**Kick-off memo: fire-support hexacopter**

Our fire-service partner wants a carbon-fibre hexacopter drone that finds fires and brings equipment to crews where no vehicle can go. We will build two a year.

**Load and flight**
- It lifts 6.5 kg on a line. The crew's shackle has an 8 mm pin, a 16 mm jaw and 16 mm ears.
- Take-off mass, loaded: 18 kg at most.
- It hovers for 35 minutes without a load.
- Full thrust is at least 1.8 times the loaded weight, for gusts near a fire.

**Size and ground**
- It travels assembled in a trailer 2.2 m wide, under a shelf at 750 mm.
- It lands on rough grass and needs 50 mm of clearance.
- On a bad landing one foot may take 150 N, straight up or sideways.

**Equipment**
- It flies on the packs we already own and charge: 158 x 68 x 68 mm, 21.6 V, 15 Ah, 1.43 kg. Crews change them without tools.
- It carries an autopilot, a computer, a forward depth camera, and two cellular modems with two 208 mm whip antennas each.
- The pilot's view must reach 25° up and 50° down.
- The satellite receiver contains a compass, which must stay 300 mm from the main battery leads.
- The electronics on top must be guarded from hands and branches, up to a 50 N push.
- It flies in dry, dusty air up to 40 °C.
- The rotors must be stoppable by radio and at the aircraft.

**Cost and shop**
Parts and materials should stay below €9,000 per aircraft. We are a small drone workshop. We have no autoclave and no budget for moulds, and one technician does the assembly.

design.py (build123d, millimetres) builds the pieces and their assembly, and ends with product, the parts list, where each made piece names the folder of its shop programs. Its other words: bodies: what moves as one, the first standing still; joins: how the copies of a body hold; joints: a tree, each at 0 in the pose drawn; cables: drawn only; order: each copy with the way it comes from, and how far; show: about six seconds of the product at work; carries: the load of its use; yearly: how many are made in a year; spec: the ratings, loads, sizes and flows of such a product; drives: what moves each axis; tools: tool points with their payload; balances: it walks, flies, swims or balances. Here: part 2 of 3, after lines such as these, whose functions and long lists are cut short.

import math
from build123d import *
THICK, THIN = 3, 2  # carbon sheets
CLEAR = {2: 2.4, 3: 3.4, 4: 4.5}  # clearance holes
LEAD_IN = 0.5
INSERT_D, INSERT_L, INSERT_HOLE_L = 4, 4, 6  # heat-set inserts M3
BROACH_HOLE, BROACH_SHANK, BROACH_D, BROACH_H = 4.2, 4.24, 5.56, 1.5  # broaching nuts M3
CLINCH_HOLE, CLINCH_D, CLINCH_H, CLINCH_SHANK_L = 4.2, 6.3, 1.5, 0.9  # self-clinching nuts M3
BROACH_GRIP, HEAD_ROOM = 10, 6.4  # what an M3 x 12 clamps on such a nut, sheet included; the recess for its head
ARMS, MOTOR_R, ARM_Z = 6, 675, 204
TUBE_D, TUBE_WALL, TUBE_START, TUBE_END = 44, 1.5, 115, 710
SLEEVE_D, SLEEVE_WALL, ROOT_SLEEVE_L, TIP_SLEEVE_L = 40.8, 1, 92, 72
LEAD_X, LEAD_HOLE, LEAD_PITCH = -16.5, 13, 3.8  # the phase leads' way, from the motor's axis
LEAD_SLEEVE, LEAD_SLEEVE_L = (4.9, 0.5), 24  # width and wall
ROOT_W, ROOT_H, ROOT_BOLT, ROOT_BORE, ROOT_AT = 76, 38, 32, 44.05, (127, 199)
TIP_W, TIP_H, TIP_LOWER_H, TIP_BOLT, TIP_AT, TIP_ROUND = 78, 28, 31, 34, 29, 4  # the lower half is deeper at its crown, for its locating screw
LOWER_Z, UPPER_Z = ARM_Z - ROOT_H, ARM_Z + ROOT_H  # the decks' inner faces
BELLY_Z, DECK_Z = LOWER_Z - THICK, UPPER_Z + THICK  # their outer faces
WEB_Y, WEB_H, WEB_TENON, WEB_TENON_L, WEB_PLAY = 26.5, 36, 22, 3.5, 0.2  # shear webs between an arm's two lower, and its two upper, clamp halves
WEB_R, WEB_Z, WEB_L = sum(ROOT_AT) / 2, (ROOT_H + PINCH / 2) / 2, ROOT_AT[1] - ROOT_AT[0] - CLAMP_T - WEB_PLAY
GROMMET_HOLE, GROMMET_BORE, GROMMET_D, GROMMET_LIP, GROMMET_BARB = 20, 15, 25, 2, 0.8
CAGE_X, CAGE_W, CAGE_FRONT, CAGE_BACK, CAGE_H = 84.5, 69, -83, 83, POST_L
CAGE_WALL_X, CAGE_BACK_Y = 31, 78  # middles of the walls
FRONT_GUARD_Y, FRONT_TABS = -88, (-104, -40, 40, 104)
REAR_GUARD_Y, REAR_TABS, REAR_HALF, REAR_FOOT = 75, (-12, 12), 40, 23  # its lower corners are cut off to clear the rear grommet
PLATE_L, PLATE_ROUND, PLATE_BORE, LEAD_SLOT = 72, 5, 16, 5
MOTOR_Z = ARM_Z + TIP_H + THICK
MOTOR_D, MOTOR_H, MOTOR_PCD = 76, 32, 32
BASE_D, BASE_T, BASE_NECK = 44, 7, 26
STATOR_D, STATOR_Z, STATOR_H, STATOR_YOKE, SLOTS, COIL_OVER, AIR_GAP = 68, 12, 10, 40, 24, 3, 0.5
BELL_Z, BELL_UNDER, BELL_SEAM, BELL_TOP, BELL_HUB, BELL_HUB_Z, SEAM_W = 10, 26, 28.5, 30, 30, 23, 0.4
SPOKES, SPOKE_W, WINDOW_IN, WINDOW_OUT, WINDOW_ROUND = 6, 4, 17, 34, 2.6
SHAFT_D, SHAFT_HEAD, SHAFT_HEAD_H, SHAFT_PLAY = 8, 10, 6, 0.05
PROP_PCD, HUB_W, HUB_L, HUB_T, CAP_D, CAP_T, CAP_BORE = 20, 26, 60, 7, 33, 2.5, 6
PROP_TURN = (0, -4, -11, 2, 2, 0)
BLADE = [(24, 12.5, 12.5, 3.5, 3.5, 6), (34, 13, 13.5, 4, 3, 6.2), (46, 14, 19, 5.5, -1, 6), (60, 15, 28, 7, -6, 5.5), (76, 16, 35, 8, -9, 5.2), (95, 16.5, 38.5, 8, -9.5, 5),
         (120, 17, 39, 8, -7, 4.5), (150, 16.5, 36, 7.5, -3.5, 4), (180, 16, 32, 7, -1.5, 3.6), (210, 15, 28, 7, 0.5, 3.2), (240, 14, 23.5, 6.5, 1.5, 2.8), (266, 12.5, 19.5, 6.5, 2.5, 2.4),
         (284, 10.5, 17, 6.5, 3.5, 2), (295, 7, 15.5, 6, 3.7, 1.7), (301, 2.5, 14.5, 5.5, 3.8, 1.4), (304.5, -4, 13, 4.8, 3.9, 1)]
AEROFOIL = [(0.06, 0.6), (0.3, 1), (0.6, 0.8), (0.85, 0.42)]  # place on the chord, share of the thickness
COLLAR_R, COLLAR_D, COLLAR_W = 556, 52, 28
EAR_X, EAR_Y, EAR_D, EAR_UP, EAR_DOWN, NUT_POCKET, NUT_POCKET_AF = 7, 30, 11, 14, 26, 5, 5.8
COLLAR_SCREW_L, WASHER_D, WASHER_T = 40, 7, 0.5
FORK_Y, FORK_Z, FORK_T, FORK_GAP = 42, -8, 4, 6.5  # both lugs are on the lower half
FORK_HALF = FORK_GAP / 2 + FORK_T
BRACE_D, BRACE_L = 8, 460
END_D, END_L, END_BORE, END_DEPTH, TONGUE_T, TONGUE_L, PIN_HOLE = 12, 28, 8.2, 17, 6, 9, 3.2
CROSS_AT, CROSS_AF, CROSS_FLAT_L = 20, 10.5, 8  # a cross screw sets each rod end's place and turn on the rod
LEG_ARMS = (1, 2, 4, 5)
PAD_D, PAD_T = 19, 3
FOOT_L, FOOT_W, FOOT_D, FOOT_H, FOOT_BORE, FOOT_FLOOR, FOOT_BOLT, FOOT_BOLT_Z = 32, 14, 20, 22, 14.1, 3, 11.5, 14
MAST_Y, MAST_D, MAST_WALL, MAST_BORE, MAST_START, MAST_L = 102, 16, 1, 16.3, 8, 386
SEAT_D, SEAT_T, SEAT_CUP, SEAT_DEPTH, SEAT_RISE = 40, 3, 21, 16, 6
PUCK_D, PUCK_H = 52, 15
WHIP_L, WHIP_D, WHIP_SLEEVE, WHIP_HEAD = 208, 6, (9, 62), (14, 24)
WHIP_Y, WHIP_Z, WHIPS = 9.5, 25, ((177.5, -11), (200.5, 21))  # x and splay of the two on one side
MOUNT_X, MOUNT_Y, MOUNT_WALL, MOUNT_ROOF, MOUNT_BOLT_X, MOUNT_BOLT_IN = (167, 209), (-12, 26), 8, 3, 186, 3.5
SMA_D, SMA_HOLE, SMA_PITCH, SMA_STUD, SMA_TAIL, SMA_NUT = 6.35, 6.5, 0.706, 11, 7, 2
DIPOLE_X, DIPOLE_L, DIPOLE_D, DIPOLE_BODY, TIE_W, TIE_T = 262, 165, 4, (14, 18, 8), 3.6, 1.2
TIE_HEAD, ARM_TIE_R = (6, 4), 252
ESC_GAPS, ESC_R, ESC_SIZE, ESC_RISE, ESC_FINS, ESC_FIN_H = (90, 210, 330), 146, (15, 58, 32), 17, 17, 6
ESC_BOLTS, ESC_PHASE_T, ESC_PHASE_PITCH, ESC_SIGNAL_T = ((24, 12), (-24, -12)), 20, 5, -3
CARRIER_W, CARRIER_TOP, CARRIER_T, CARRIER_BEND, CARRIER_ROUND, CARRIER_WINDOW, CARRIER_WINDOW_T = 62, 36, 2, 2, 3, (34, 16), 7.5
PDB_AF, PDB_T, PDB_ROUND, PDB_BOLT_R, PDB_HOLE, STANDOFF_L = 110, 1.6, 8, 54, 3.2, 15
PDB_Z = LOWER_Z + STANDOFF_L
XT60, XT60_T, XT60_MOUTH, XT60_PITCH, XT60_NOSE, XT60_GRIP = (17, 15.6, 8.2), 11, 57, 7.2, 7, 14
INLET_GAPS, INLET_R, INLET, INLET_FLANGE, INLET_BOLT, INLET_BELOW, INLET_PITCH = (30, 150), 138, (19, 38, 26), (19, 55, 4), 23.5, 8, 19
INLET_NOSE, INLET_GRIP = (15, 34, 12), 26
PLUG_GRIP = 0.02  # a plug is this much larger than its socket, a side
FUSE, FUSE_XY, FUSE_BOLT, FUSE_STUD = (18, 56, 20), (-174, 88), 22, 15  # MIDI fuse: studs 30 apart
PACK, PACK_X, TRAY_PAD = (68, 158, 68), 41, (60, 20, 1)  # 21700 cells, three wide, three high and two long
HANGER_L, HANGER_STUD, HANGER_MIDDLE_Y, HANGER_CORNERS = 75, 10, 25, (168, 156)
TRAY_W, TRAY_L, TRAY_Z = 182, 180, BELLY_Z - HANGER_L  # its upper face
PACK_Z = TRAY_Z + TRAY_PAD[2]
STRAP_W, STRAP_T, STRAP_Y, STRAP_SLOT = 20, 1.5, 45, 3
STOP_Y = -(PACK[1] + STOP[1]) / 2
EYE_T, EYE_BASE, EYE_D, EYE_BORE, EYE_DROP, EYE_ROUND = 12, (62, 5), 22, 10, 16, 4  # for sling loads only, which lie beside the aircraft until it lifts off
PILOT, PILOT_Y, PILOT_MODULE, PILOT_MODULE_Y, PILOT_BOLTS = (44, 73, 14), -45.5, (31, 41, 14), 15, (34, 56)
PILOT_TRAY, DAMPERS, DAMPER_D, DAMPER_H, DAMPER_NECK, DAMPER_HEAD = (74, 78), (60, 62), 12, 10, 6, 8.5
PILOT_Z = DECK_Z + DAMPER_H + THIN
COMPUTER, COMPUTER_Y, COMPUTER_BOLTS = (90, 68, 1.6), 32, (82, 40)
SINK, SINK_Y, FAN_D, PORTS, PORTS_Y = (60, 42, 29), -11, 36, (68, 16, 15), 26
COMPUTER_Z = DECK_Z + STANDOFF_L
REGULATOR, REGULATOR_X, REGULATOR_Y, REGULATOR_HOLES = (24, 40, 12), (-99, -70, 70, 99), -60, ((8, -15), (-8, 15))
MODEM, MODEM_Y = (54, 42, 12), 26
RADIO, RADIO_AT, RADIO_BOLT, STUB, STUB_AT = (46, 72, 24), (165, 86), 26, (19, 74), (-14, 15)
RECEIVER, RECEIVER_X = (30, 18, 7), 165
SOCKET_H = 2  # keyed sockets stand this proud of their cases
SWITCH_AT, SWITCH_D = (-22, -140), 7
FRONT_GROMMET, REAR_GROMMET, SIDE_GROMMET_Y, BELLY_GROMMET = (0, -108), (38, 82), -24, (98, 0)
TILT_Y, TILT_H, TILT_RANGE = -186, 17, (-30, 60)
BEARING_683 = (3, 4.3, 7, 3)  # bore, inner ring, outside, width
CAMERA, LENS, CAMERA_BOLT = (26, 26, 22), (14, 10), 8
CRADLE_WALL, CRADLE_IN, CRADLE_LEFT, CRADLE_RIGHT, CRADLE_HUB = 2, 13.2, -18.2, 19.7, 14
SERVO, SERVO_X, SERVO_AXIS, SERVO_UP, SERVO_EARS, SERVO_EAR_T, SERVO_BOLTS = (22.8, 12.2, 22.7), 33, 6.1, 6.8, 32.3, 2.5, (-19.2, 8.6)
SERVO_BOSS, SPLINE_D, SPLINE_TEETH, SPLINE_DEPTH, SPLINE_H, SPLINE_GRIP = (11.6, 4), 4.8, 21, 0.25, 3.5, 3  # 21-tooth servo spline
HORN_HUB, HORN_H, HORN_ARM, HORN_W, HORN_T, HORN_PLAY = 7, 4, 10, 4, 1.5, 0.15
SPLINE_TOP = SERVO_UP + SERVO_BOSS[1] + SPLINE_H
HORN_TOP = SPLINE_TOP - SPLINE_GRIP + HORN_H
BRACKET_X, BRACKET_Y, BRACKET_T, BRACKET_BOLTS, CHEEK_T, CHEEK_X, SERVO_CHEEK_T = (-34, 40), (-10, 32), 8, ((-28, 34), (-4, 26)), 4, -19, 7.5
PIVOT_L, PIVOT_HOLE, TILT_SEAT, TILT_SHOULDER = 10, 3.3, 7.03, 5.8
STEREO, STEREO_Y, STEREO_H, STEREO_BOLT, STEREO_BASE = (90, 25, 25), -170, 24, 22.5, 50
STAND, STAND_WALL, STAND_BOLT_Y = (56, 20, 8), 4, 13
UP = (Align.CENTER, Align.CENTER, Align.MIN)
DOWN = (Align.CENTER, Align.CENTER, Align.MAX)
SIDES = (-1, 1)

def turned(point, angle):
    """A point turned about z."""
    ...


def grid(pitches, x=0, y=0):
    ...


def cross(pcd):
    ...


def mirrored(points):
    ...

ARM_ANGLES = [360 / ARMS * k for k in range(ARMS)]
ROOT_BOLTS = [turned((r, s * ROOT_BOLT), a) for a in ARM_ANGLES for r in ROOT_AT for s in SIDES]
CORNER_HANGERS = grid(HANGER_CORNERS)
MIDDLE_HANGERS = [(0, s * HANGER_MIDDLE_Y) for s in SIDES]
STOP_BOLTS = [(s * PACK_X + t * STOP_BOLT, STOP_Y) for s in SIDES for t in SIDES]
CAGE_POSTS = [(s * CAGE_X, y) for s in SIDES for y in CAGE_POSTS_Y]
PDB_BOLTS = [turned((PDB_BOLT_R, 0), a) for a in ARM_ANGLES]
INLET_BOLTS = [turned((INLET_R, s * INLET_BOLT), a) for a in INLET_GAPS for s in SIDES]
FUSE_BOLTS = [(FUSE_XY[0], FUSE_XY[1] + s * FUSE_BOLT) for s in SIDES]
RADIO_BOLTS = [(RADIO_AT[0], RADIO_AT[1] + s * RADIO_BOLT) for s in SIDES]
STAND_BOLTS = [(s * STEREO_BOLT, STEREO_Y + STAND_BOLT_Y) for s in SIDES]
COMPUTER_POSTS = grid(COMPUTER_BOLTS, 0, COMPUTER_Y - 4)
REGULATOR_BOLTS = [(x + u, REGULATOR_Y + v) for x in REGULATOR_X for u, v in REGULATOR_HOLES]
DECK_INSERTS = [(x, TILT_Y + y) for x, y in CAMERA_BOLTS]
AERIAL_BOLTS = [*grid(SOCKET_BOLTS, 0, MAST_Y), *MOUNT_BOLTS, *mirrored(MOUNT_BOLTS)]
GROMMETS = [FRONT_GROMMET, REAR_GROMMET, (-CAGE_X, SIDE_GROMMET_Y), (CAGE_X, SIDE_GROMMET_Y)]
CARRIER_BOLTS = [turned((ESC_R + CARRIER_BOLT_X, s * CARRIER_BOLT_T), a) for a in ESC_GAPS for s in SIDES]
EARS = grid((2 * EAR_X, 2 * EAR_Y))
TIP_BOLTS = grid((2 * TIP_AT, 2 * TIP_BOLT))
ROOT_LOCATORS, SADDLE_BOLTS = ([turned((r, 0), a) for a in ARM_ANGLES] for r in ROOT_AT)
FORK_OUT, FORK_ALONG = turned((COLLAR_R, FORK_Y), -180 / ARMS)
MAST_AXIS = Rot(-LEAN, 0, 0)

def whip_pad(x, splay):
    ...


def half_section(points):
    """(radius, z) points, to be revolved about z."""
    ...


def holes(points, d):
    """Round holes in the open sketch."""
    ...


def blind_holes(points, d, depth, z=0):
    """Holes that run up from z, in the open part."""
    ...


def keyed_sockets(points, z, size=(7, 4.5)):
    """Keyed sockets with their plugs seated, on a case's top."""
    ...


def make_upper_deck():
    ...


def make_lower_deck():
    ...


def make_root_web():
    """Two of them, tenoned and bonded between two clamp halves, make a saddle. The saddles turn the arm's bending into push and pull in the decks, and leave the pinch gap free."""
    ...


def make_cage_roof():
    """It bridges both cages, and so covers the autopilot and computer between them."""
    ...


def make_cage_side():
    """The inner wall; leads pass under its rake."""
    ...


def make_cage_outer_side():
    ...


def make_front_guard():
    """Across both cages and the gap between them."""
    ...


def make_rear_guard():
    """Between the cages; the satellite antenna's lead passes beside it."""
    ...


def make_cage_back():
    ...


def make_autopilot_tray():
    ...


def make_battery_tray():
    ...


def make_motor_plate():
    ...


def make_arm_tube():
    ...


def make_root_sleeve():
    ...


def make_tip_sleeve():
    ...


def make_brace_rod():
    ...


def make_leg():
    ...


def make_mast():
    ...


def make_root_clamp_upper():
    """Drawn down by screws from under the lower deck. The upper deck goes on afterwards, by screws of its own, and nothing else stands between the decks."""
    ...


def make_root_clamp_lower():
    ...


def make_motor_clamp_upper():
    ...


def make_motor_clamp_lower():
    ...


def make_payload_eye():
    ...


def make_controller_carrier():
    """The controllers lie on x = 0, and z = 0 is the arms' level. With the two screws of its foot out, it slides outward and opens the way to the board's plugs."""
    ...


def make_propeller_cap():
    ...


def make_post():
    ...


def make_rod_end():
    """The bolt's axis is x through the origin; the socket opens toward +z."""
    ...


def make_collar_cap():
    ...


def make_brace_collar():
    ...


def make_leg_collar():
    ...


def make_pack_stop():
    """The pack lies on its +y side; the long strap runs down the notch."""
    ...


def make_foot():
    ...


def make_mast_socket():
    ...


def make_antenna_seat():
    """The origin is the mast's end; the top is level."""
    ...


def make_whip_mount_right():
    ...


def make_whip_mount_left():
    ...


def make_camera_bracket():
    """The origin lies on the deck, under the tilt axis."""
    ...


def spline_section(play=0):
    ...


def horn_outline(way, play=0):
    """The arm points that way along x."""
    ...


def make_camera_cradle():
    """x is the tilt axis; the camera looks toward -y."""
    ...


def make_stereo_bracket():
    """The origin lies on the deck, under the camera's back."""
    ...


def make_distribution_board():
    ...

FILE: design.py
# ---------------------------------------------------------------- bought: drive
def blade_section(radius, ahead, behind, z_ahead, z_behind, thickness, hand):
    def at(share, rise):
        return Vector(hand * (share * (ahead + behind) - ahead), radius, z_ahead + share * (z_behind - z_ahead) + rise * thickness)

    camber = 0 if radius < HUB_L else 0.25
    round_it = [at(1, 0.06), *[at(s, t * (0.5 + camber)) for s, t in AEROFOIL[::-1]], at(0, 0), *[at(s, t * (camber - 0.5)) for s, t in AEROFOIL], at(1, -0.06)]
    return Wire([Edge.make_spline(round_it), Edge.make_line(round_it[-1], round_it[0])])


def propeller(hand):
    """hand is 1 if it turns anticlockwise, seen from above."""
    blade = Solid.make_loft([blade_section(*row, hand) for row in BLADE])
    with BuildPart() as prop:
        with BuildSketch():
            RectangleRounded(HUB_W, HUB_L, 4)
        extrude(amount=HUB_T)
        with PolarLocations(0, 2):
            add(blade)
        blind_holes([(0, 0)], SHAFT_HEAD, HUB_T)
        blind_holes(cross(PROP_PCD), PIN_HOLE, HUB_T)
    return prop.part


def make_propeller_anticlockwise():
    return propeller(1)


def make_propeller_clockwise():
    return propeller(-1)


def make_stator():
    """The motor's fixed part: base, laminations and coils."""
    yoke, tip = STATOR_YOKE / 2, STATOR_D / 2
    with BuildPart() as stator:
        Cylinder(BASE_D / 2, BASE_T, align=UP)
        chamfer(stator.edges().sort_by(Axis.Z)[0], LEAD_IN)
        blind_holes(cross(MOTOR_PCD), 4, BASE_T)
        with BuildSketch():
            with Locations((LEAD_X, 0)):
                SlotCenterToCenter(2 * LEAD_PITCH, LEAD_SLOT, rotation=90)
        extrude(amount=BASE_T, mode=Mode.SUBTRACT)
        Cylinder(BASE_NECK / 2, STATOR_Z, align=UP)
        with BuildSketch(Plane.XY.offset(STATOR_Z)):
            Circle(tip)
            with PolarLocations(0, SLOTS, start_angle=180 / SLOTS):
                Polygon((yoke, -0.3), (tip + 1, -0.9), (tip + 1, 0.9), (yoke, 0.3), align=None, mode=Mode.SUBTRACT)
        extrude(amount=STATOR_H)
        with BuildSketch(Plane.XY.offset(STATOR_Z - COIL_OVER)):
            with PolarLocations(0, SLOTS):
                Polygon((yoke + 1, -2), (tip - 2, -3), (tip - 2, 3), (yoke + 1, 2), align=None)
        extrude(amount=STATOR_H + 2 * COIL_OVER)
        blind_holes([(0, 0)], SHAFT_D + SHAFT_PLAY, MOTOR_H)
    return stator.part


def bell_windows():
    with BuildSketch() as windows:
        Circle(WINDOW_OUT)
        Circle(WINDOW_IN, mode=Mode.SUBTRACT)
        with PolarLocations(WINDOW_OUT / 2, SPOKES):
            Rectangle(WINDOW_OUT + 2, SPOKE_W, mode=Mode.SUBTRACT)
        fillet(windows.vertices(), WINDOW_ROUND)
    return windows.sketch


def make_motor_bell():
    """The motor's turning part: spoked bell, magnet ring, and the shaft whose head centres the propeller."""
    shaft, hub, bore, rim, head, top, c = SHAFT_D / 2, BELL_HUB / 2, STATOR_D / 2 + AIR_GAP, MOTOR_D / 2, (SHAFT_HEAD - SHAFT_PLAY) / 2, MOTOR_H + SHAFT_HEAD_H, LEAD_IN
    with BuildPart() as bell:
        revolve(half_section([(0, 0), (shaft, 0), (shaft, BELL_HUB_Z), (hub, BELL_HUB_Z), (hub, BELL_UNDER), (bore, BELL_UNDER), (bore, BELL_Z), (rim, BELL_Z),
                              (rim, BELL_SEAM - SEAM_W / 2), (rim - SEAM_W / 2, BELL_SEAM), (rim, BELL_SEAM + SEAM_W / 2), (rim, BELL_TOP - c), (rim - c, BELL_TOP),
                              (hub, BELL_TOP), (hub, MOTOR_H), (head, MOTOR_H), (head, top - c), (head - c, top), (0, top)]), Axis.Z)
        extrude(bell_windows(), MOTOR_H, dir=(0, 0, 1), mode=Mode.SUBTRACT)
        blind_holes(cross(PROP_PCD), 3, MOTOR_H)
    return bell.part


def make_lead_sleeve():
    """Drawn over the three phase leads, from the motor's base into the arm."""
    with BuildPart() as sleeve:
        with BuildSketch(Plane.XY.offset(BASE_T)):
            with Locations((LEAD_X, 0)):
                SlotCenterToCenter(2 * LEAD_PITCH, LEAD_SLEEVE[0], rotation=90)
                SlotCenterToCenter(2 * LEAD_PITCH, LEAD_SLEEVE[0] - 2 * LEAD_SLEEVE[1], rotation=90, mode=Mode.SUBTRACT)
        extrude(amount=-LEAD_SLEEVE_L)
    return sleeve.part


def ring(bore, outside, width, corner=0):
    with BuildPart() as piece:
        Cylinder(outside / 2, width, align=UP)
        if corner:
            chamfer(piece.edges().filter_by(GeomType.CIRCLE), corner)
        Cylinder(bore / 2, width, align=UP, mode=Mode.SUBTRACT)
    return piece.part


def make_bearing_inner(size):
    return ring(size[0], size[1], size[3])


def make_bearing_outer(size):
    return ring(size[1] + 0.2, size[2], size[3], 0.3)


def make_speed_controller():
    """Its back lies on x = 0, with the terminals; the fins stand upright."""
    depth, length, height = ESC_SIZE
    step = length / ESC_FINS
    with BuildPart() as esc:
        Box(*ESC_SIZE, align=(Align.MIN, Align.CENTER, Align.CENTER))
        with Locations(*[(depth, (k + 1) * step - length / 2, 0) for k in range(ESC_FINS - 1)]):
            Box(2 * ESC_FIN_H, step / 2, height, mode=Mode.SUBTRACT)
        with Locations(*[Pos(0, t, z) * Rot(0, 90, 0) for t, z in ESC_BOLTS]):
            Cylinder(CLEAR[3] / 2, depth, align=UP, mode=Mode.SUBTRACT)
            with Locations((0, 0, BROACH_GRIP - CARRIER_T)):
                Cylinder(HEAD_ROOM / 2, depth, align=UP, mode=Mode.SUBTRACT)
        with Locations((0, CARRIER_WINDOW_T, 0)):
            Box(CARRIER_T, CARRIER_WINDOW[0] - 3, CARRIER_WINDOW[1] - 2, align=(Align.MAX, Align.CENTER, Align.CENTER))
    return esc.part


# ---------------------------------------------------------------- bought: supply
def xt60_section(shrink):
    """The keyed outline of an XT60 plug, in the plane across it; minus lies on the chamfered side."""
    w, h = XT60[1] / 2 - shrink, XT60[2] / 2 - shrink
    with BuildSketch(Plane.YZ) as section:
        Polygon((w, h), (h / 2 - w, h), (-w, h / 2), (-w, -h / 2), (h / 2 - w, -h), (w, -h), align=None)
    return section.sketch


def make_xt60_socket():
    with BuildPart() as socket:
        Box(*XT60, align=(Align.MAX, Align.CENTER, Align.CENTER))
        extrude(xt60_section(1), XT60_NOSE, dir=(-1, 0, 0), mode=Mode.SUBTRACT)
    return socket.part


def make_xt60_plug():
    with BuildPart() as plug:
        extrude(xt60_section(0), XT60_GRIP, dir=(1, 0, 0))
        extrude(xt60_section(1 - PLUG_GRIP), XT60_NOSE, dir=(-1, 0, 0))
    return plug.part


def inlet_key(grow=0):
    w, h = INLET_NOSE[0] / 2 + grow, INLET_NOSE[1] / 2 + grow
    with BuildSketch() as key:
        Polygon((-w, -h), (w, -h), (w, h - 3), (w - 3, h), (3 - w, h), (-w, h - 3), align=None)
    return key.sketch


def make_battery_socket():
    """Its flange lies on z = 0; the mouth looks down."""
    with BuildPart() as socket:
        with BuildSketch(Plane.XY.offset(-INLET_BELOW)):
            RectangleRounded(*INLET[:2], 2)
        extrude(amount=INLET[2])
        with BuildSketch():
            RectangleRounded(*INLET_FLANGE[:2], 4)
        extrude(amount=INLET_FLANGE[2])
        blind_holes([(0, s * INLET_BOLT) for s in SIDES], 3, INLET_FLANGE[2])
        extrude(Pos(0, 0, -INLET_BELOW) * inlet_key(), INLET_NOSE[2], dir=(0, 0, 1), mode=Mode.SUBTRACT)
    return socket.part


def make_battery_plug():
    with BuildPart() as plug:
        with BuildSketch():
            RectangleRounded(*INLET[:2], 2)
        extrude(amount=-INLET_GRIP)
        extrude(inlet_key(PLUG_GRIP), INLET_NOSE[2], dir=(0, 0, 1))
    return plug.part


def make_battery():
    with BuildPart() as pack:
        Box(*PACK, align=UP)
        fillet(pack.edges().filter_by(Axis.Y), 3)
    return pack.part


def make_tray_pad():
    with BuildPart() as pad:
        with BuildSketch():
            RectangleRounded(*TRAY_PAD[:2], 3)
        extrude(amount=TRAY_PAD[2])
    return pad.part


def strap(plane, span, over=0):
    """Round one pack and through the tray, whose upper face is z = 0; over: what it crosses above and below."""
    height = THICK + TRAY_PAD[2] + PACK[2] + 2 * over
    with BuildPart() as loop:
        with BuildSketch(plane):
            with Locations((0, height / 2 - THICK - over)):
                RectangleRounded(span + 2 * STRAP_T, height + 2 * STRAP_T, STRAP_T)
                Rectangle(span, height, mode=Mode.SUBTRACT)
        extrude(amount=STRAP_W / 2, both=True)
    return loop.part


def make_battery_strap():
    return strap(Plane.XZ, PACK[0])


def make_long_strap():
    return strap(Plane.YZ, PACK[1], STRAP_T)


def case(size, round_by=2):
    with BuildPart() as body:
        with BuildSketch():
            RectangleRounded(*size[:2], round_by)
        extrude(amount=size[2])
        chamfer(body.edges().group_by(Axis.Z)[-1], LEAD_IN)
    return body.part


def make_fuse_holder():
    """The leads' lugs are bolted to the fuse under the cover."""
    body = case(FUSE, 4)
    with BuildPart() as holder:
        add(body)
        with Locations(*[(0, s * FUSE_STUD, FUSE[2]) for s in SIDES]):
            Cylinder(5.5, SOCKET_H, align=UP)
        blind_holes([(0, s * FUSE_BOLT) for s in SIDES], 3, 6)
    return holder.part


REGULATOR_PORTS = {"in": (0, 15), "out": (0, -15), "spare": (0, 5)}


def make_regulator():
    body = case(REGULATOR)
    with BuildPart() as regulator:
        add(body)
        keyed_sockets(REGULATOR_PORTS.values(), REGULATOR[2])
        blind_holes(REGULATOR_HOLES, CLEAR[3], REGULATOR[2])
        blind_holes(REGULATOR_HOLES, HEAD_ROOM, REGULATOR[2], BROACH_GRIP - THICK)
    return regulator.part


# ---------------------------------------------------------------- bought: avionics
PILOT_PORTS = {**{f"motor {k + 1}": (6 * k - 15, -32) for k in range(ARMS)},
               **{name: (9 * k - 18, -23) for k, name in enumerate(("power A", "switch", "sense", "receiver", "power B"))},
               **{name: (9 * k - 18, -13) for k, name in enumerate(("satellite", "computer", "rail", "servo", "telemetry"))}}
COMPUTER_PORTS = {"left modem": (-28, PORTS_Y), "serial": (-14, PORTS_Y), "stereo": (0, PORTS_Y), "power": (14, PORTS_Y), "right modem": (28, PORTS_Y)}
MODEM_PORTS = {"usb": (-14, 0), "main": (16, -4.5), "diversity": (16, 4.5)}
RADIO_PORTS = {"power": (-12, -24), "video": (-12, -14), "telemetry": (-12, -4)}


def make_autopilot():
    base, module = case(PILOT, 3), case(PILOT_MODULE)
    with BuildPart() as pilot:
        add(base)
        with Locations((0, PILOT_MODULE_Y, PILOT[2])):
            add(module)
        keyed_sockets(PILOT_PORTS.values(), PILOT[2], (5, 4.5))
        blind_holes(grid(PILOT_BOLTS), 3, 6)
    return pilot.part


def make_computer():
    sink = case(SINK, 3)
    with BuildPart() as computer:
        with BuildSketch():
            RectangleRounded(*COMPUTER[:2], 3)
            holes([(x, y - COMPUTER_Y) for x, y in COMPUTER_POSTS], PIN_HOLE)
        extrude(amount=COMPUTER[2])
        with Locations((0, SINK_Y, COMPUTER[2])):
            add(sink)
        with BuildSketch(Plane.XY.offset(COMPUTER[2] + SINK[2])):  # the fan's mouth, between its blades
            with Locations((0, SINK_Y)):
                Circle(FAN_D / 2)
                Circle(FAN_D / 3.2, mode=Mode.SUBTRACT)
                with PolarLocations(FAN_D / 2.5, 9):
                    Rectangle(FAN_D / 3, 1, rotation=30, mode=Mode.SUBTRACT)
        extrude(amount=-7, mode=Mode.SUBTRACT)
        with Locations(*[(0, SINK_Y + 4 * k, COMPUTER[2] + 8) for k in range(-4, 5)]):  # between the fins
            Box(SINK[0], 2.4, 11, align=UP, mode=Mode.SUBTRACT)
        with Locations((0, PORTS_Y, COMPUTER[2])):
            Box(*PORTS, align=UP)
        keyed_sockets(COMPUTER_PORTS.values(), COMPUTER[2] + PORTS[2], (11, 6))
    return computer.part


def make_modem():
    body = case(MODEM)
    with BuildPart() as modem:
        add(body)
        keyed_sockets(MODEM_PORTS.values(), MODEM[2])
    return modem.part


def make_video_radio():
    body = case(RADIO)
    with BuildPart() as radio:
        add(body)
        with Locations(*[(4 * k + 2, 0, RADIO[2]) for k in range(5)]):  # cooling grooves
            Box(2, RADIO[1] - 10, 6, mode=Mode.SUBTRACT)
        keyed_sockets(RADIO_PORTS.values(), RADIO[2])
        with Locations(Pos(STUB_AT[0], RADIO[1] / 2, STUB_AT[1]) * Rot(-90, 0, 0)):
            Cylinder(SMA_D / 2, SMA_STUD / 2, align=UP)
        blind_holes([(0, s * RADIO_BOLT) for s in SIDES], 3, 6)
    return radio.part


def make_stub_antenna():
    with BuildPart() as stub:
        revolve(half_section([(0, SMA_STUD / 2 + 1), (SMA_D / 2, SMA_STUD / 2 + 1), (SMA_D / 2, 0), (4.5, 0), (4.5, 16), (STUB[0] / 2, 22), (STUB[0] / 2, STUB[1]), (0, STUB[1])]), Axis.Z)
        fillet(stub.edges().filter_by(GeomType.CIRCLE).sort_by(Axis.Z)[-1], 3)
    return stub.part


def make_receiver():
    return case(RECEIVER)


def make_satellite_antenna():
    with BuildPart() as puck:
        Cylinder(PUCK_D / 2, PUCK_H, align=UP)
        fillet(puck.edges().sort_by(Axis.Z)[-1], 6)
        fillet(puck.edges().sort_by(Axis.Z)[0], 2)
        blind_holes([(0, 0)], PUCK_D - 20, 0.6, PUCK_H - 0.6)
    return puck.part


def make_whip_antenna():
    socket, head = SMA_STUD - MOUNT_ROOF - SMA_NUT + 1, WHIP_L - WHIP_HEAD[1]
    with BuildPart() as whip:
        revolve(half_section([(0, socket), (SMA_D / 2, socket), (SMA_D / 2, 0), (WHIP_SLEEVE[0] / 2, 0), (WHIP_SLEEVE[0] / 2, WHIP_SLEEVE[1]), (WHIP_D / 2, WHIP_SLEEVE[1] + 4), (WHIP_D / 2, head - 3),
                              (WHIP_HEAD[0] / 2, head + 2), (WHIP_HEAD[0] / 2, WHIP_L), (0, WHIP_L)]), Axis.Z)
        fillet(whip.edges().filter_by(GeomType.CIRCLE).sort_by(Axis.Z)[-1], 1.5)
    return whip.part


def make_antenna_jack():
    """SMA bulkhead jack; its flange bears on z = 0 from below."""
    with BuildPart() as jack:
        with BuildSketch():
            RegularPolygon(4, 6, major_radius=False)
        extrude(amount=-2)
        Cylinder(SMA_D / 2, SMA_STUD, align=UP)
        Cylinder(2, SMA_TAIL, align=DOWN)
    return jack.part


def make_dipole_antenna():
    """Its back lies on z = 0."""
    with BuildPart() as dipole:
        Box(*DIPOLE_BODY, align=DOWN)
        with Locations(Pos(DIPOLE_D, 0, -DIPOLE_BODY[2] / 2) * Rot(90, 0, 0)):
            Cylinder(DIPOLE_D / 2, DIPOLE_L)
            with Locations(*[(0, 0, s * (DIPOLE_L / 2 - 3)) for s in SIDES]):
                Cylinder(DIPOLE_D / 2 + 0.6, 6)
    return dipole.part


def make_cable_tie():
    """Round the arm and the dipole's body."""
    r, corner = TUBE_D / 2, (DIPOLE_BODY[1] / 2, -TUBE_D / 2 - DIPOLE_BODY[2])
    touch = turned((r, 0), math.degrees(math.atan2(corner[1], corner[0]) + math.acos(r / math.hypot(*corner))))
    with BuildSketch() as bundle:
        Circle(r)
        Polygon(corner, touch, *mirrored([corner, touch]), align=None)
    with BuildPart() as tie:
        with BuildSketch(Plane.YZ):
            add(bundle.sketch)
            offset(amount=TIE_T)
            with Locations((0, corner[1] - TIE_T)):  # its head
                Rectangle(*TIE_HEAD, align=(Align.CENTER, Align.MAX))
            add(bundle.sketch, mode=Mode.SUBTRACT)
        extrude(amount=TIE_W / 2, both=True)
    return tie.part


def make_arm_tie():
    with BuildPart() as tie:
        with BuildSketch(Plane.YZ):
            Circle(TUBE_D / 2 + TIE_T)
            with Locations((0, -TUBE_D / 2)):  # its head
                Rectangle(TIE_HEAD[0], TIE_HEAD[1] + TIE_T, align=(Align.CENTER, Align.MAX))
            Circle(TUBE_D / 2, mode=Mode.SUBTRACT)
        extrude(amount=TIE_W / 2, both=True)
    return tie.part


def make_arming_switch():
    """Its shoulder bears on z = 0 from below."""
    with BuildPart() as switch:
        Cylinder(4.75, 10, align=DOWN)
        Cylinder(SWITCH_D / 2, 7, align=UP)
        Cylinder(2, 12, align=UP)
        Box(6, 0.6, 15, align=DOWN)
    return switch.part


def make_stereo_camera():
    """Its back lies on y = 0."""
    with BuildPart() as camera:
        with BuildSketch(Plane.XZ):
            SlotOverall(STEREO[0], STEREO[2])
        extrude(amount=STEREO[1])
        chamfer(camera.edges().group_by(Axis.Y)[0], 1.5)
        with Locations(*[Pos(x, -STEREO[1], 0) * Rot(90, 0, 0) for x in (-STEREO_BASE / 2, 0, STEREO_BASE / 2)]):
            Cylinder(5, 3, mode=Mode.SUBTRACT)
        with Locations(*[Pos(s * STEREO_BOLT, 0, 0) * Rot(90, 0, 0) for s in SIDES]):
            Cylinder(1.5, 5, align=UP, mode=Mode.SUBTRACT)
        Box(12, STAND_WALL, 6, align=(Align.CENTER, Align.MIN, Align.CENTER))  # USB-C plug
    return camera.part


def make_pilot_camera():
    with BuildPart() as camera:
        Box(*CAMERA)
        chamfer(camera.edges().filter_by(Axis.Y), 1)
        with Locations(Pos(0, -CAMERA[1] / 2, 0) * Rot(90, 0, 0)):
            Cylinder(LENS[0] / 2, LENS[1], align=UP)
            with Locations((0, 0, LENS[1])):
                Cylinder(LENS[0] / 2 - 1.5, 2, mode=Mode.SUBTRACT)
        with Locations(*[Pos(s * CAMERA_BOLT, CAMERA[1] / 2, 0) * Rot(90, 0, 0) for s in SIDES]):
            Cylinder(1, 5, align=UP, mode=Mode.SUBTRACT)
    return camera.part


def make_servo_case():
    """The ears' underside is z = 0 and the output's axis z."""
    middle = SERVO_AXIS - SERVO[0] / 2
    with BuildPart() as body:
        with Locations((middle, 0, SERVO_UP)):
            Box(*SERVO, align=DOWN)
        with Locations((middle, 0, 0)):
            Box(SERVO_EARS, SERVO[1], SERVO_EAR_T, align=UP)
        blind_holes([(x, 0) for x in SERVO_BOLTS], 2.3, SERVO_EAR_T)
        with Locations((0, 0, SERVO_UP)):
            Cylinder(SERVO_BOSS[0] / 2, SERVO_BOSS[1], align=UP)
            with Locations((-SERVO_BOSS[0] / 2, 0, 0)):
                Cylinder(2.8, SERVO_BOSS[1], align=UP)
        blind_holes([(0, 0)], SPLINE_D + 0.1, SERVO_BOSS[1], SERVO_UP)
    return body.part


def make_servo_output():
    with BuildPart() as output:
        with Locations((0, 0, SERVO_UP)):
            Cylinder(SPLINE_D / 2, SERVO_BOSS[1], align=UP)
        extrude(Pos(0, 0, SPLINE_TOP) * spline_section(), SPLINE_H, dir=(0, 0, -1))
        blind_holes([(0, 0)], 2, 5, SPLINE_TOP - 5)
    return output.part


def make_servo_horn():
    with BuildPart() as horn:
        extrude(Pos(0, 0, HORN_TOP) * horn_outline(-1), HORN_T, dir=(0, 0, -1))
        with Locations((0, 0, HORN_TOP)):
            Cylinder(HORN_HUB / 2, HORN_H, align=DOWN)
        extrude(Pos(0, 0, SPLINE_TOP) * spline_section(0.03), SPLINE_GRIP, dir=(0, 0, -1), mode=Mode.SUBTRACT)
        blind_holes([(0, 0)], CLEAR[2], HORN_TOP)
    return horn.part


# ---------------------------------------------------------------- bought: fasteners and rubber
def make_cap_screw(d, length):
    head, key = {2: (3.8, 1.5), 3: (5.5, 2.5), 4: (7, 3)}[d]
    with BuildPart() as screw:
        revolve(half_section([(0, -length), (0.39 * d, -length), (d / 2, 0.12 * d - length), (d / 2, 0), (head / 2, 0), (head / 2, 0.9 * d), (0.45 * head, d), (0, d)]), Axis.Z)
        with BuildSketch(Plane.XY.offset(d)):
            RegularPolygon(key / 2, 6, major_radius=False)
        extrude(amount=-0.55 * d, mode=Mode.SUBTRACT)
    return screw.part


def make_washer_screw(d, length):
    """A cap screw with a captive washer, which bears on z = 0."""
    screw = make_cap_screw(d, length)
    with BuildPart() as both:
        Cylinder(WASHER_D / 2, WASHER_T, align=UP)
        with Locations((0, 0, WASHER_T)):
            add(screw)
    return both.part


def make_button_screw(d, length):
    head, high, key = 1.9 * d, 0.55 * d, {3: 2, 4: 2.5}[d]
    with BuildPart() as screw:
        revolve(half_section([(0, -length), (0.39 * d, -length), (d / 2, 0.12 * d - length), (d / 2, 0), (head / 2, 0), (head / 2, 0.15 * high), (0.45 * head, 0.4 * high), (0.22 * head, high), (0, high)]), Axis.Z)
        with BuildSketch(Plane.XY.offset(high)):
            RegularPolygon(key / 2, 6, major_radius=False)
        extrude(amount=-0.6 * high, mode=Mode.SUBTRACT)
    return screw.part


def make_servo_screw():
    with BuildPart() as screw:
        revolve(half_section([(0, -9.5), (0.2, -9.5), (1.1, -7.7), (1.1, 0), (2.1, 0), (2.1, 1), (1.4, 1.8), (0, 1.8)]), Axis.Z)
    return screw.part


def hexagon(across, height, bore):
    with BuildPart() as piece:
        with BuildSketch():
            RegularPolygon(across / 2, 6, major_radius=False)
            Circle(bore / 2, mode=Mode.SUBTRACT)
        extrude(amount=height)
    return piece.part


def make_lock_nut(d):
    across, metal = {3: (5.5, 2.4), 4: (7, 3.2)}[d]
    body = hexagon(across, metal, d)
    with BuildPart() as nut:
        add(body)
        revolve(half_section([(d / 2, metal), (0.47 * across, metal), (0.4 * across, d + 1), (d / 2, d + 1)]), Axis.Z)
    return nut.part


def make_tray_standoff():
    """Its shoulder is z = 0; the stud points up."""
    with BuildPart() as standoff:
        with BuildSketch():
            RegularPolygon(3.5, 6, major_radius=False)
        extrude(amount=-HANGER_L)
        Cylinder(2, HANGER_STUD, align=UP)
        blind_holes([(0, 0)], 4, 12, -HANGER_L)
    return standoff.part


def make_insert():
    with BuildPart() as insert:
        Cylinder(INSERT_D / 2, INSERT_L, align=DOWN)
        Cylinder(1.5, INSERT_L, align=DOWN, mode=Mode.SUBTRACT)
    return insert.part


def make_broaching_nut():
    """Its body stands on the sheet's far face; the shank's knurl, not drawn, cuts itself into the hole."""
    with BuildPart() as nut:
        Cylinder(BROACH_D / 2, BROACH_H, align=UP)
        Cylinder(BROACH_SHANK / 2, BROACH_H, align=DOWN)
        Cylinder(1.5, 2 * BROACH_H, mode=Mode.SUBTRACT)
    return nut.part


def make_clinch_nut():
    with BuildPart() as nut:
        Cylinder(CLINCH_D / 2, CLINCH_H, align=UP)
        Cylinder(CLINCH_HOLE / 2, CLINCH_SHANK_L, align=DOWN)
        Cylinder(1.5, 2 * CLINCH_H, mode=Mode.SUBTRACT)
    return nut.part


def make_dowel(d, length):
    with BuildPart() as pin:
        Cylinder(d / 2, length, align=UP)
        chamfer(pin.edges().filter_by(GeomType.CIRCLE), 0.3)
    return pin.part


def make_grommet():
    """A push-in grommet; the panel lies from z = 0 down, and the tapered lip catches under it."""
    bore, hole, rim, lip = GROMMET_BORE / 2, GROMMET_HOLE / 2, GROMMET_D / 2, GROMMET_LIP
    with BuildPart() as grommet:
        revolve(half_section([(bore, lip), (rim - 1, lip), (rim, 0), (hole, 0), (hole, -THICK), (hole + GROMMET_BARB, -THICK), (hole - GROMMET_BARB, -THICK - lip), (bore, -THICK - lip)]), Axis.Z)
    return grommet.part


def make_damper():
    """It stands on the deck at z = 0, and is buttoned through deck and tray."""
    neck, head, top = DAMPER_NECK / 2, DAMPER_HEAD / 2, DAMPER_H + THIN
    with BuildPart() as damper:
        revolve(half_section([(1.5, -THICK - 2), (neck, -THICK - 2), (head, -THICK), (neck, -THICK), (neck, 0), (head, 0), (DAMPER_D / 2, 3), (DAMPER_D / 2, DAMPER_H - 3), (head, DAMPER_H),
                              (neck, DAMPER_H), (neck, top), (head, top), (neck, top + 2), (1.5, top + 2)]), Axis.Z)
    return damper.part


def make_foot_pad():
    with BuildPart() as pad:
        Cone(PAD_D / 2 - 1.5, PAD_D / 2, PAD_T, align=DOWN)
    return pad.part


# ---------------------------------------------------------------- places
FLIP, ABOUT = Rot(180, 0, 0), Rot(0, 0, 180)
ARM = [Rot(0, 0, a) * Pos(0, 0, ARM_Z) for a in ARM_ANGLES]
ROOT_CLAMP = [arm * Pos(r, 0) * turn for arm in ARM for r, turn in zip(ROOT_AT, (ABOUT, Location()))]
TIP_CLAMP = [arm * Pos(MOTOR_R + s * TIP_AT, 0) * turn for arm in ARM for s, turn in zip(SIDES, (ABOUT, Location()))]
MOTOR = [Rot(0, 0, a) * Pos(MOTOR_R, 0, MOTOR_Z) for a in ARM_ANGLES]
ROTOR = [motor * Rot(0, 0, turn) for motor, turn in zip(MOTOR, PROP_TURN)]
HUB = [rotor * Pos(0, 0, MOTOR_H) for rotor in ROTOR]
COLLAR = [arm * Pos(COLLAR_R, 0) * (Location() if k % 2 else ABOUT) for k, arm in enumerate(ARM)]
FOOT = [Rot(0, 0, ARM_ANGLES[k]) * Pos(COLLAR_R, 0, PAD_T) for k in LEG_ARMS]
BRACE = [Rot(0, 0, a) * Pos(FORK_OUT, 0, ARM_Z + FORK_Z) * Rot(0, 0, 90) for a in ESC_GAPS]  # x along the rod
ROD_END = [at * turn * Pos(FORK_ALONG, 0) * Rot(0, 90, 0) for at in BRACE for turn in (Location(), ABOUT)]
GAP = [Rot(0, 0, a) * Pos(ESC_R, 0, ARM_Z) for a in ESC_GAPS]
ESC = [gap * Rot(a, 0, 0) * Pos(0, 0, -ESC_RISE) for gap in GAP for a in (180, 0)]  # for arms 2 to 6, then 1
OUTLET = [Rot(0, 0, a) * Pos(XT60_MOUTH, s * XT60_T, PDB_Z + PDB_T + XT60[2] / 2) for a in ESC_GAPS for s in SIDES]
INLETS = [Rot(0, 0, a) * Pos(INLET_R, 0, LOWER_Z) for a in INLET_GAPS]
FUSE_AT = Pos(*FUSE_XY, LOWER_Z)
CAGE = [Pos(s * CAGE_X, 0, DECK_Z) for s in SIDES]
ON_EDGE = Plane.YZ.location  # a flat piece's x along y, its y upright
MAST_FOOT = Pos(0, MAST_Y, DECK_Z)
MAST_TOP = Pos((MAST_FOOT * MAST_AXIS * Pos(0, 0, MAST_START + MAST_L)).position)
WHIP = [Pos(0, 0, DECK_Z) * whip_pad(s * x, s * splay) for s in SIDES for x, splay in WHIPS]
TILT = Pos(0, TILT_Y, DECK_Z + TILT_H)
SERVO_AT = TILT * Plane((SERVO_X, 0, 0), x_dir=(0, -1, 0), z_dir=(-1, 0, 0)).location
TILT_BEARING = TILT * Pos(CHEEK_X - CHEEK_T + BEARING_683[3], 0) * Rot(0, -90, 0)
STEREO_AT = Pos(0, STEREO_Y, LOWER_Z + STEREO_H)
PILOT_AT, COMPUTER_AT, RADIO_ON = Pos(0, PILOT_Y, PILOT_Z), Pos(0, COMPUTER_Y, COMPUTER_Z), Pos(*RADIO_AT, LOWER_Z)
REGULATORS = [Pos(x, REGULATOR_Y, DECK_Z) for x in REGULATOR_X]

MODEMS = [Pos(-CAGE_X, MODEM_Y, DECK_Z) * ABOUT, Pos(CAGE_X, MODEM_Y, DECK_Z)]


def from_above(points, z, piece, place=Location()):
    return [place * Pos(x, y, z) * piece for x, y in points]


def from_below(points, z, piece, place=Location()):
    return [place * Pos(x, y, z) * FLIP * piece for x, y in points]


if __name__ == "__main__":
    arm_tube, root_sleeve, tip_sleeve, leg, brace_rod = make_arm_tube(), make_root_sleeve(), make_tip_sleeve(), make_leg(), make_brace_rod()
    root_upper, root_lower, tip_upper, tip_lower = make_root_clamp_upper(), make_root_clamp_lower(), make_motor_clamp_upper(), make_motor_clamp_lower()
    plate, stator, bell, cap, lead_sleeve = make_motor_plate(), make_stator(), make_motor_bell(), make_propeller_cap(), make_lead_sleeve()
    anticlockwise, clockwise = make_propeller_anticlockwise(), make_propeller_clockwise()
    collar_cap, brace_collar, leg_collar, rod_end, foot, pad = make_collar_cap(), make_brace_collar(), make_leg_collar(), make_rod_end(), make_foot(), make_foot_pad()
    side, outer_side, back, carrier, post = make_cage_side(), make_cage_outer_side(), make_cage_back(), make_controller_carrier(), make_post()
    esc, outlet, esc_plug, inlet, battery_plug = make_speed_controller(), make_xt60_socket(), make_xt60_plug(), make_battery_socket(), make_battery_plug()
    battery, cross_strap, long_strap, pack_stop = make_battery(), make_battery_strap(), make_long_strap(), make_pack_stop()
    hanger, regulator, modem, clinch_nut = make_tray_standoff(), make_regulator(), make_modem(), make_clinch_nut()
    whip, jack, jack_nut = make_whip_antenna(), make_antenna_jack(), hexagon(8, SMA_NUT, SMA_D)
    standoff, insert, grommet, damper, nut_m3, nut_m4 = hexagon(5.5, STANDOFF_L, 3), make_insert(), make_grommet(), make_damper(), make_lock_nut(3), make_lock_nut(4)
    m4x50, m4x40, m4x16, m4x12, m4x10 = (make_cap_screw(4, length) for length in (50, 40, 16, 12, 10))
    washer_m3x40, m3x20, m3x16, m2x6 = make_washer_screw(3, COLLAR_SCREW_L), make_cap_screw(3, 20), make_cap_screw(3, 16), make_cap_screw(2, 6)
    button_m4x25, button_m4x12 = (make_button_screw(4, length) for length in (25, 12))
    button_m3x16, button_m3x12, button_m3x10, button_m3x8, button_m3x6 = (make_button_screw(3, length) for length in (16, 12, 10, 8, 6))
    servo_screw, broaching_nut, web, tray_pad = make_servo_screw(), make_broaching_nut(), make_root_web(), make_tray_pad()

    assembly = Compound(children=[
        Pos(0, 0, BELLY_Z) * make_lower_deck(),  # Lower deck-1
        Pos(0, 0, UPPER_Z) * make_upper_deck(),  # Upper deck-1
        *[at * FLIP * root_lower for at in ROOT_CLAMP],  # Root clamp lower
        *[at * root_upper for at in ROOT_CLAMP],  # Root clamp upper
        *[arm * half * Pos(WEB_R, s * WEB_Y + THIN / 2, WEB_Z) * Rot(90, 0, 0) * web for arm in ARM for half in (FLIP, Location()) for s in SIDES],  # Root web
        *from_below(SADDLE_BOLTS, BELLY_Z, button_m4x12),  # Lower deck screw
        *from_below(ROOT_BOLTS, BELLY_Z, m4x50),  # Root clamp screw
        *from_above(ROOT_BOLTS, DECK_Z, m4x12),  # Upper deck screw
        *from_above(CAGE_POSTS, DECK_Z, post),  # Post
        *from_below(CAGE_POSTS, UPPER_Z, button_m3x8),  # Post screw
        *from_above(CAGE_POSTS, DECK_Z + CAGE_H + THIN, button_m3x8),  # Post screw
        *[cage * Pos(-s * CAGE_WALL_X - THIN / 2, 0) * ON_EDGE * side for cage, s in zip(CAGE, SIDES)],  # Cage side
        *[cage * Pos(s * CAGE_WALL_X - THIN / 2, 0) * ON_EDGE * outer_side for cage, s in zip(CAGE, SIDES)],  # Cage outer side
        *[cage * Pos(0, CAGE_BACK_Y + THIN / 2) * Rot(90, 0, 0) * back for cage in CAGE],  # Cage back
        Pos(0, FRONT_GUARD_Y + THIN / 2, DECK_Z) * Rot(90, 0, 0) * make_front_guard(),  # Front guard-1
        Pos(0, REAR_GUARD_Y + THIN / 2, DECK_Z) * Rot(90, 0, 0) * make_rear_guard(),  # Rear guard-1
        Pos(0, 0, DECK_Z + CAGE_H) * make_cage_roof(),  # Cage roof-1
        *from_above(GROMMETS, DECK_Z, grommet),  # Grommet
        *from_above([BELLY_GROMMET], LOWER_Z, grommet),  # Grommet

        *[arm * Pos(TUBE_START, 0) * arm_tube for arm in ARM],  # Arm tube
        *[arm * Pos(TUBE_START, 0) * root_sleeve for arm in ARM],  # Root sleeve
        *[arm * Pos(TUBE_END - TIP_SLEEVE_L, 0) * tip_sleeve for arm in ARM],  # Tip sleeve
        *from_below(ROOT_LOCATORS, BELLY_Z, button_m4x25),  # Root locating screw
        *[at * Pos(0, 0, -TIP_LOWER_H) * FLIP * button_m4x12 for at in TIP_CLAMP],  # Tip locating screw
        *[at * FLIP * tip_lower for at in TIP_CLAMP],  # Motor clamp lower
        *[at * tip_upper for at in TIP_CLAMP],  # Motor clamp upper
        *[motor * Pos(0, 0, -THICK) * plate for motor in MOTOR],  # Motor plate
        *[screw for motor in MOTOR for screw in from_below(TIP_BOLTS, -THICK - TIP_H - TIP_LOWER_H, m4x40, motor)],  # Motor clamp screw
        *[screw for motor in MOTOR for screw in from_above(TIP_BOLTS, 0, m4x10, motor)],  # Motor plate screw

        *[screw for motor in MOTOR for screw in from_below(cross(MOTOR_PCD), -THICK, m4x10, motor)],  # Motor screw
        *[motor * stator for motor in MOTOR],  # Stator
        *[motor * lead_sleeve for motor in MOTOR],  # Lead sleeve
        *[rotor * bell for rotor in ROTOR],  # Motor bell
        *[hub * anticlockwise for hub in HUB[0::2]],  # Propeller anticlockwise
        *[hub * clockwise for hub in HUB[1::2]],  # Propeller clockwise
        *[hub * Pos(0, 0, HUB_T) * cap for hub in HUB],  # Propeller cap
        *[screw for hub in HUB for screw in from_above(cross(PROP_PCD), HUB_T + CAP_T, button_m3x16, hub)],  # Propeller screw

        *[at * collar_cap for at in COLLAR],  # Collar cap
        *[at * brace_collar for k, at in enumerate(COLLAR) if k not in LEG_ARMS],  # Brace collar
        *[COLLAR[k] * leg_collar for k in LEG_ARMS],  # Leg collar
        *[screw for at in COLLAR for screw in from_above(EARS, EAR_UP, washer_m3x40, at)],  # Collar screw
        *[nut for at in COLLAR for nut in from_below(EARS, NUT_POCKET - EAR_DOWN, nut_m3, at)],  # Collar nut
        *[at * Pos(-BRACE_L / 2, 0) * Rot(90, 0, 0) * brace_rod for at in BRACE],  # Brace rod
        *[at * rod_end for at in ROD_END],  # Rod end
        *[at * Pos(0, -CROSS_AF / 2, CROSS_AT) * Rot(90, 0, 0) * m3x16 for at in ROD_END],  # Rod screw
        *[at * Pos(0, CROSS_AF / 2, CROSS_AT) * Rot(-90, 0, 0) * nut_m3 for at in ROD_END],  # Rod nut
        *[at * Pos(0, FORK_Y, FORK_Z + FORK_HALF) * m3x20 for at in COLLAR],  # Brace bolt
        *[at * Pos(0, FORK_Y, FORK_Z - FORK_HALF) * FLIP * nut_m3 for at in COLLAR],  # Brace nut
        *[at * Pos(0, 0, FOOT_FLOOR) * Rot(0, -90, 0) * leg for at in FOOT],  # Leg
        *[at * foot for at in FOOT],  # Foot
        *[at * pad for at in FOOT],  # Foot pad
        *[at * Pos(s * FOOT_BOLT, -FOOT_W / 2, FOOT_BOLT_Z) * Rot(90, 0, 0) * m3x20 for at in FOOT for s in SIDES],  # Foot screw
        *[at * Pos(s * FOOT_BOLT, FOOT_W / 2, FOOT_BOLT_Z) * Rot(-90, 0, 0) * nut_m3 for at in FOOT for s in SIDES],  # Foot nut

        *[gap * carrier for gap in GAP],  # Controller carrier
        *from_below(CARRIER_BOLTS, BELLY_Z, button_m3x8),  # Carrier screw
        *[at * esc for at in ESC],  # Speed controller
        *[at * Pos(BROACH_GRIP - CARRIER_T, t, z) * Rot(0, 90, 0) * button_m3x12 for at in ESC for t, z in ESC_BOLTS],  # Controller screw
        *[at * Pos(-CARRIER_T, t, z) * Rot(0, -90, 0) * clinch_nut for at in ESC for t, z in ESC_BOLTS],  # Clinch nut
        *from_above(CARRIER_BOLTS, LOWER_Z + CARRIER_T, clinch_nut),  # Clinch nut
        *from_below(REGULATOR_BOLTS + AERIAL_BOLTS, UPPER_Z, broaching_nut),  # Broaching nut
        Pos(0, 0, PDB_Z) * make_distribution_board(),  # Distribution board-1
        *from_above(PDB_BOLTS, LOWER_Z, standoff),  # Board standoff
        *from_above(COMPUTER_POSTS, DECK_Z, standoff),  # Board standoff
        *from_below(PDB_BOLTS, BELLY_Z, button_m3x10),  # Standoff screw
        *from_below(COMPUTER_POSTS, UPPER_Z, button_m3x10),  # Standoff screw
        *from_above(PDB_BOLTS, PDB_Z + PDB_T, button_m3x8),  # Board screw
        *from_above(COMPUTER_POSTS, COMPUTER_Z + COMPUTER[2], button_m3x8),  # Board screw
        *[at * outlet for at in OUTLET],  # Controller socket
        *[at * esc_plug for at in OUTLET],  # Controller plug
        *[at * inlet for at in INLETS],  # Battery socket
        *from_below(INLET_BOLTS, BELLY_Z, button_m3x8),  # Socket screw
        *[at * Pos(0, 0, -INLET_BELOW) * battery_plug for at in INLETS],  # Battery plug
        FUSE_AT * make_fuse_holder(),  # Main fuse-1
        *from_below(FUSE_BOLTS, BELLY_Z, button_m3x8),  # Holder screw
        *from_above(CORNER_HANGERS + MIDDLE_HANGERS, BELLY_Z, hanger),  # Tray standoff
        *from_above(CORNER_HANGERS + MIDDLE_HANGERS, LOWER_Z, nut_m4),  # Standoff nut
        Pos(0, 0, TRAY_Z - THICK) * make_battery_tray(),  # Battery tray-1
        *from_below(CORNER_HANGERS, TRAY_Z - THICK, button_m4x12),  # Tray screw
        Pos(0, 0, TRAY_Z - THICK) * FLIP * make_payload_eye(),  # Payload eye-1
        *from_below(MIDDLE_HANGERS, TRAY_Z - THICK - EYE_BASE[1], m4x16),  # Payload screw
        *from_above(grid((2 * PACK_X, 2 * STRAP_Y)), TRAY_Z, tray_pad),  # Tray pad
        *[Pos(s * PACK_X, 0, PACK_Z) * battery for s in SIDES],  # Battery
        *from_above(grid((2 * PACK_X, 2 * STRAP_Y)), TRAY_Z, cross_strap),  # Battery strap
        *[Pos(s * PACK_X, 0, TRAY_Z) * long_strap for s in SIDES],  # Long strap
        *[Pos(s * PACK_X, STOP_Y, TRAY_Z) * pack_stop for s in SIDES],  # Pack stop

        *from_above(grid(DAMPERS, 0, PILOT_Y), DECK_Z, damper),  # Damper
        PILOT_AT * Pos(0, 0, -THIN) * make_autopilot_tray(),  # Autopilot tray-1
        PILOT_AT * make_autopilot(),  # Autopilot-1
        *from_below(grid(PILOT_BOLTS), -THIN, button_m3x6, PILOT_AT),  # Autopilot screw
        COMPUTER_AT * make_computer(),  # Computer-1
        *[at * regulator for at in REGULATORS[:3]],  # Regulator 5 V
        REGULATORS[3] * make_regulator(),  # Regulator 12 V-1
        *from_above(REGULATOR_BOLTS, UPPER_Z + BROACH_GRIP, button_m3x12),  # Regulator screw
        *[at * modem for at in MODEMS],  # Modem
        RADIO_ON * make_video_radio(),  # Video radio-1
        *from_below(RADIO_BOLTS, BELLY_Z, button_m3x8),  # Radio screw
        RADIO_ON * Pos(STUB_AT[0], RADIO[1] / 2, STUB_AT[1]) * Rot(-90, 0, 0) * make_stub_antenna(),  # Stub antenna-1
        Pos(RECEIVER_X, 0, BELLY_Z) * FLIP * make_receiver(),  # Receiver-1
        Pos(DIPOLE_X, 0, ARM_Z - TUBE_D / 2) * make_dipole_antenna(),  # Dipole antenna-1
        Pos(DIPOLE_X - TIE_W, 0, ARM_Z) * make_cable_tie(),  # Cable tie-1
        ARM[3] * Pos(ARM_TIE_R, 0) * make_arm_tie(),  # Arm tie-1
        Pos(*SWITCH_AT, UPPER_Z) * make_arming_switch(),  # Arming switch-1
        Pos(*SWITCH_AT, DECK_Z) * hexagon(10, 2, SWITCH_D),  # Switch nut-1

        MAST_FOOT * make_mast_socket(),  # Mast socket-1
        MAST_FOOT * MAST_AXIS * Pos(0, 0, MAST_START) * Rot(0, -90, 0) * make_mast(),  # Mast-1
        MAST_TOP * make_antenna_seat(),  # Antenna seat-1
        MAST_TOP * Pos(0, 0, SEAT_RISE + SEAT_T) * make_satellite_antenna(),  # Satellite antenna-1
        Pos(0, 0, DECK_Z) * make_whip_mount_left(),  # Whip mount left-1
        Pos(0, 0, DECK_Z) * make_whip_mount_right(),  # Whip mount right-1
        *from_above(AERIAL_BOLTS, UPPER_Z + BROACH_GRIP, button_m3x12),  # Mount screw
        *[at * Pos(0, 0, -MOUNT_ROOF) * jack for at in WHIP],  # Antenna jack
        *[at * jack_nut for at in WHIP],  # Jack nut
        *[at * Pos(0, 0, SMA_NUT) * whip for at in WHIP],  # Whip antenna
        *from_below(DECK_INSERTS, DECK_Z, insert),  # Insert
        *from_below(STAND_BOLTS, LOWER_Z, insert),  # Insert
        *from_below(STOP_BOLTS, TRAY_Z, insert),  # Insert
        *from_below(DECK_INSERTS, UPPER_Z, button_m3x8),  # Insert screw
        *from_below(STAND_BOLTS, BELLY_Z, button_m3x8),  # Insert screw
        *from_below(STOP_BOLTS, TRAY_Z - THICK, button_m3x8),  # Insert screw

        Pos(0, STEREO_Y, LOWER_Z) * make_stereo_bracket(),  # Stereo bracket-1
        STEREO_AT * make_stereo_camera(),  # Stereo camera-1
        *[STEREO_AT * Pos(s * STEREO_BOLT, STAND_WALL) * Rot(-90, 0, 0) * button_m3x8 for s in SIDES],  # Stereo screw
        Pos(0, TILT_Y, DECK_Z) * make_camera_bracket(),  # Camera bracket-1
        SERVO_AT * make_servo_case(),  # Servo case-1
        SERVO_AT * make_servo_output(),  # Servo output-1
        SERVO_AT * make_servo_horn(),  # Servo horn-1
        *from_below([(x, 0) for x in SERVO_BOLTS], 0, servo_screw, SERVO_AT),  # Servo screw
        TILT * make_camera_cradle(),  # Camera cradle-1
        TILT * Pos(CRADLE_IN + CRADLE_WALL, 0) * Rot(0, -90, 0) * make_cap_screw(2, 8),  # Spline screw-1
        TILT * make_pilot_camera(),  # Pilot camera-1
        *[TILT * Pos(s * CAMERA_BOLT, CAMERA[1] / 2 + CRADLE_WALL) * Rot(-90, 0, 0) * m2x6 for s in SIDES],  # Camera screw
        TILT_BEARING * make_bearing_outer(BEARING_683),  # Tilt bearing outer-1
        TILT_BEARING * make_bearing_inner(BEARING_683),  # Tilt bearing inner-1
        TILT * Pos(-CRADLE_IN, 0) * Rot(0, -90, 0) * make_dowel(BEARING_683[0], PIVOT_L),  # Pivot pin-1
    ])


def spot(place, *point):
    return (place * Pos(*point)).position


def run_of(d, corners, radius=None):
    """Points and directions along straight runs between the corners, with round bends."""
    corners = [Vector(c) for c in corners]
    runs = [b - a for a, b in zip(corners, corners[1:])]
    room = [r.length / (1 if k in (0, len(runs) - 1) else 2) for k, r in enumerate(runs)]
    way = [(corners[0], runs[0].normalized())]
    for k, corner in enumerate(corners[1:-1]):
        u, v = runs[k].normalized(), runs[k + 1].normalized()
        half = math.radians(u.get_angle(v)) / 2
        if half > 0.001:
            reach = min((radius or 3.5 * d) * math.tan(half), room[k], room[k + 1])
            middle = corner + (v - u).normalized() * reach * math.tan(half / 2)
            way += [(corner - u * reach, u), (middle, (u + v).normalized()), (corner + v * reach, v)] if half > 0.2 else [(corner, (u + v).normalized())]
    way.append((corners[-1], runs[-1].normalized()))
    return [["frame", list(p), list(t)] for k, (p, t) in enumerate(way) if k == 0 or (p - way[k - 1][0]).length > 0.5]


def lead(d, colour, *corners, radius=None):
    return {"d": d, "finish": f"{colour} rubber", "through": run_of(d, corners, radius)}


def twin(*corners):
    """A red and a black core, side by side."""
    return [lead(CORE_D, colour, *[Vector(c) + Vector(s, s, 0) * 0.35 * CORE_D for c in corners]) for s, colour in zip(SIDES, ("red", "black"))]


def three_core(*corners):
    """Supply, return and signal."""
    return [*twin(*corners), lead(CORE_D, "white", *[Vector(c) + Vector(1, -1, 0) * 0.6 * CORE_D for c in corners])]


def level(z, *points):
    return [Vector(*tuple(p)[:2], z) for p in points]


def arch(start, end, z, *between):
    """Up from one socket to z, across, and down into another."""
    return [start, *level(z, start, *between, end), end]


def pilot_port(name):
    return spot(PILOT_AT, *PILOT_PORTS[name], PILOT[2] + SOCKET_H)


def computer_port(name):
    return spot(COMPUTER_AT, *COMPUTER_PORTS[name], COMPUTER[2] + PORTS[2] + SOCKET_H)


def regulator_port(k, name):
    return spot(REGULATORS[k], *REGULATOR_PORTS[name], REGULATOR[2] + SOCKET_H)


def modem_port(k, name):
    return spot(MODEMS[k], *MODEM_PORTS[name], MODEM[2] + SOCKET_H)


def radio_port(name):
    return spot(RADIO_ON, *RADIO_PORTS[name], RADIO[2] + SOCKET_H)


def in_grommet(centre, angle, off=5.2):
    return Vector(centre) + Vector(turned((off, 0), angle))


def to_pilot(angle, z_below, z_above, port):
    """The end of a lead that rises through the front grommet."""
    hole = in_grommet(FRONT_GROMMET, angle)
    return [*level(z_below, hole), *level(z_above, hole, pilot_port(port)), pilot_port(port)]


POWER_D, MAIN_D, FEED_D, SIGNAL_D, USB_D, CORE_D = 3.5, 8.4, 3, 2, 4, 1.4  # 14 AWG, 6 AWG, twin 20 AWG, twisted 26 AWG or coax, USB, one 22 AWG core
BOARD_TOP = PDB_Z + PDB_T
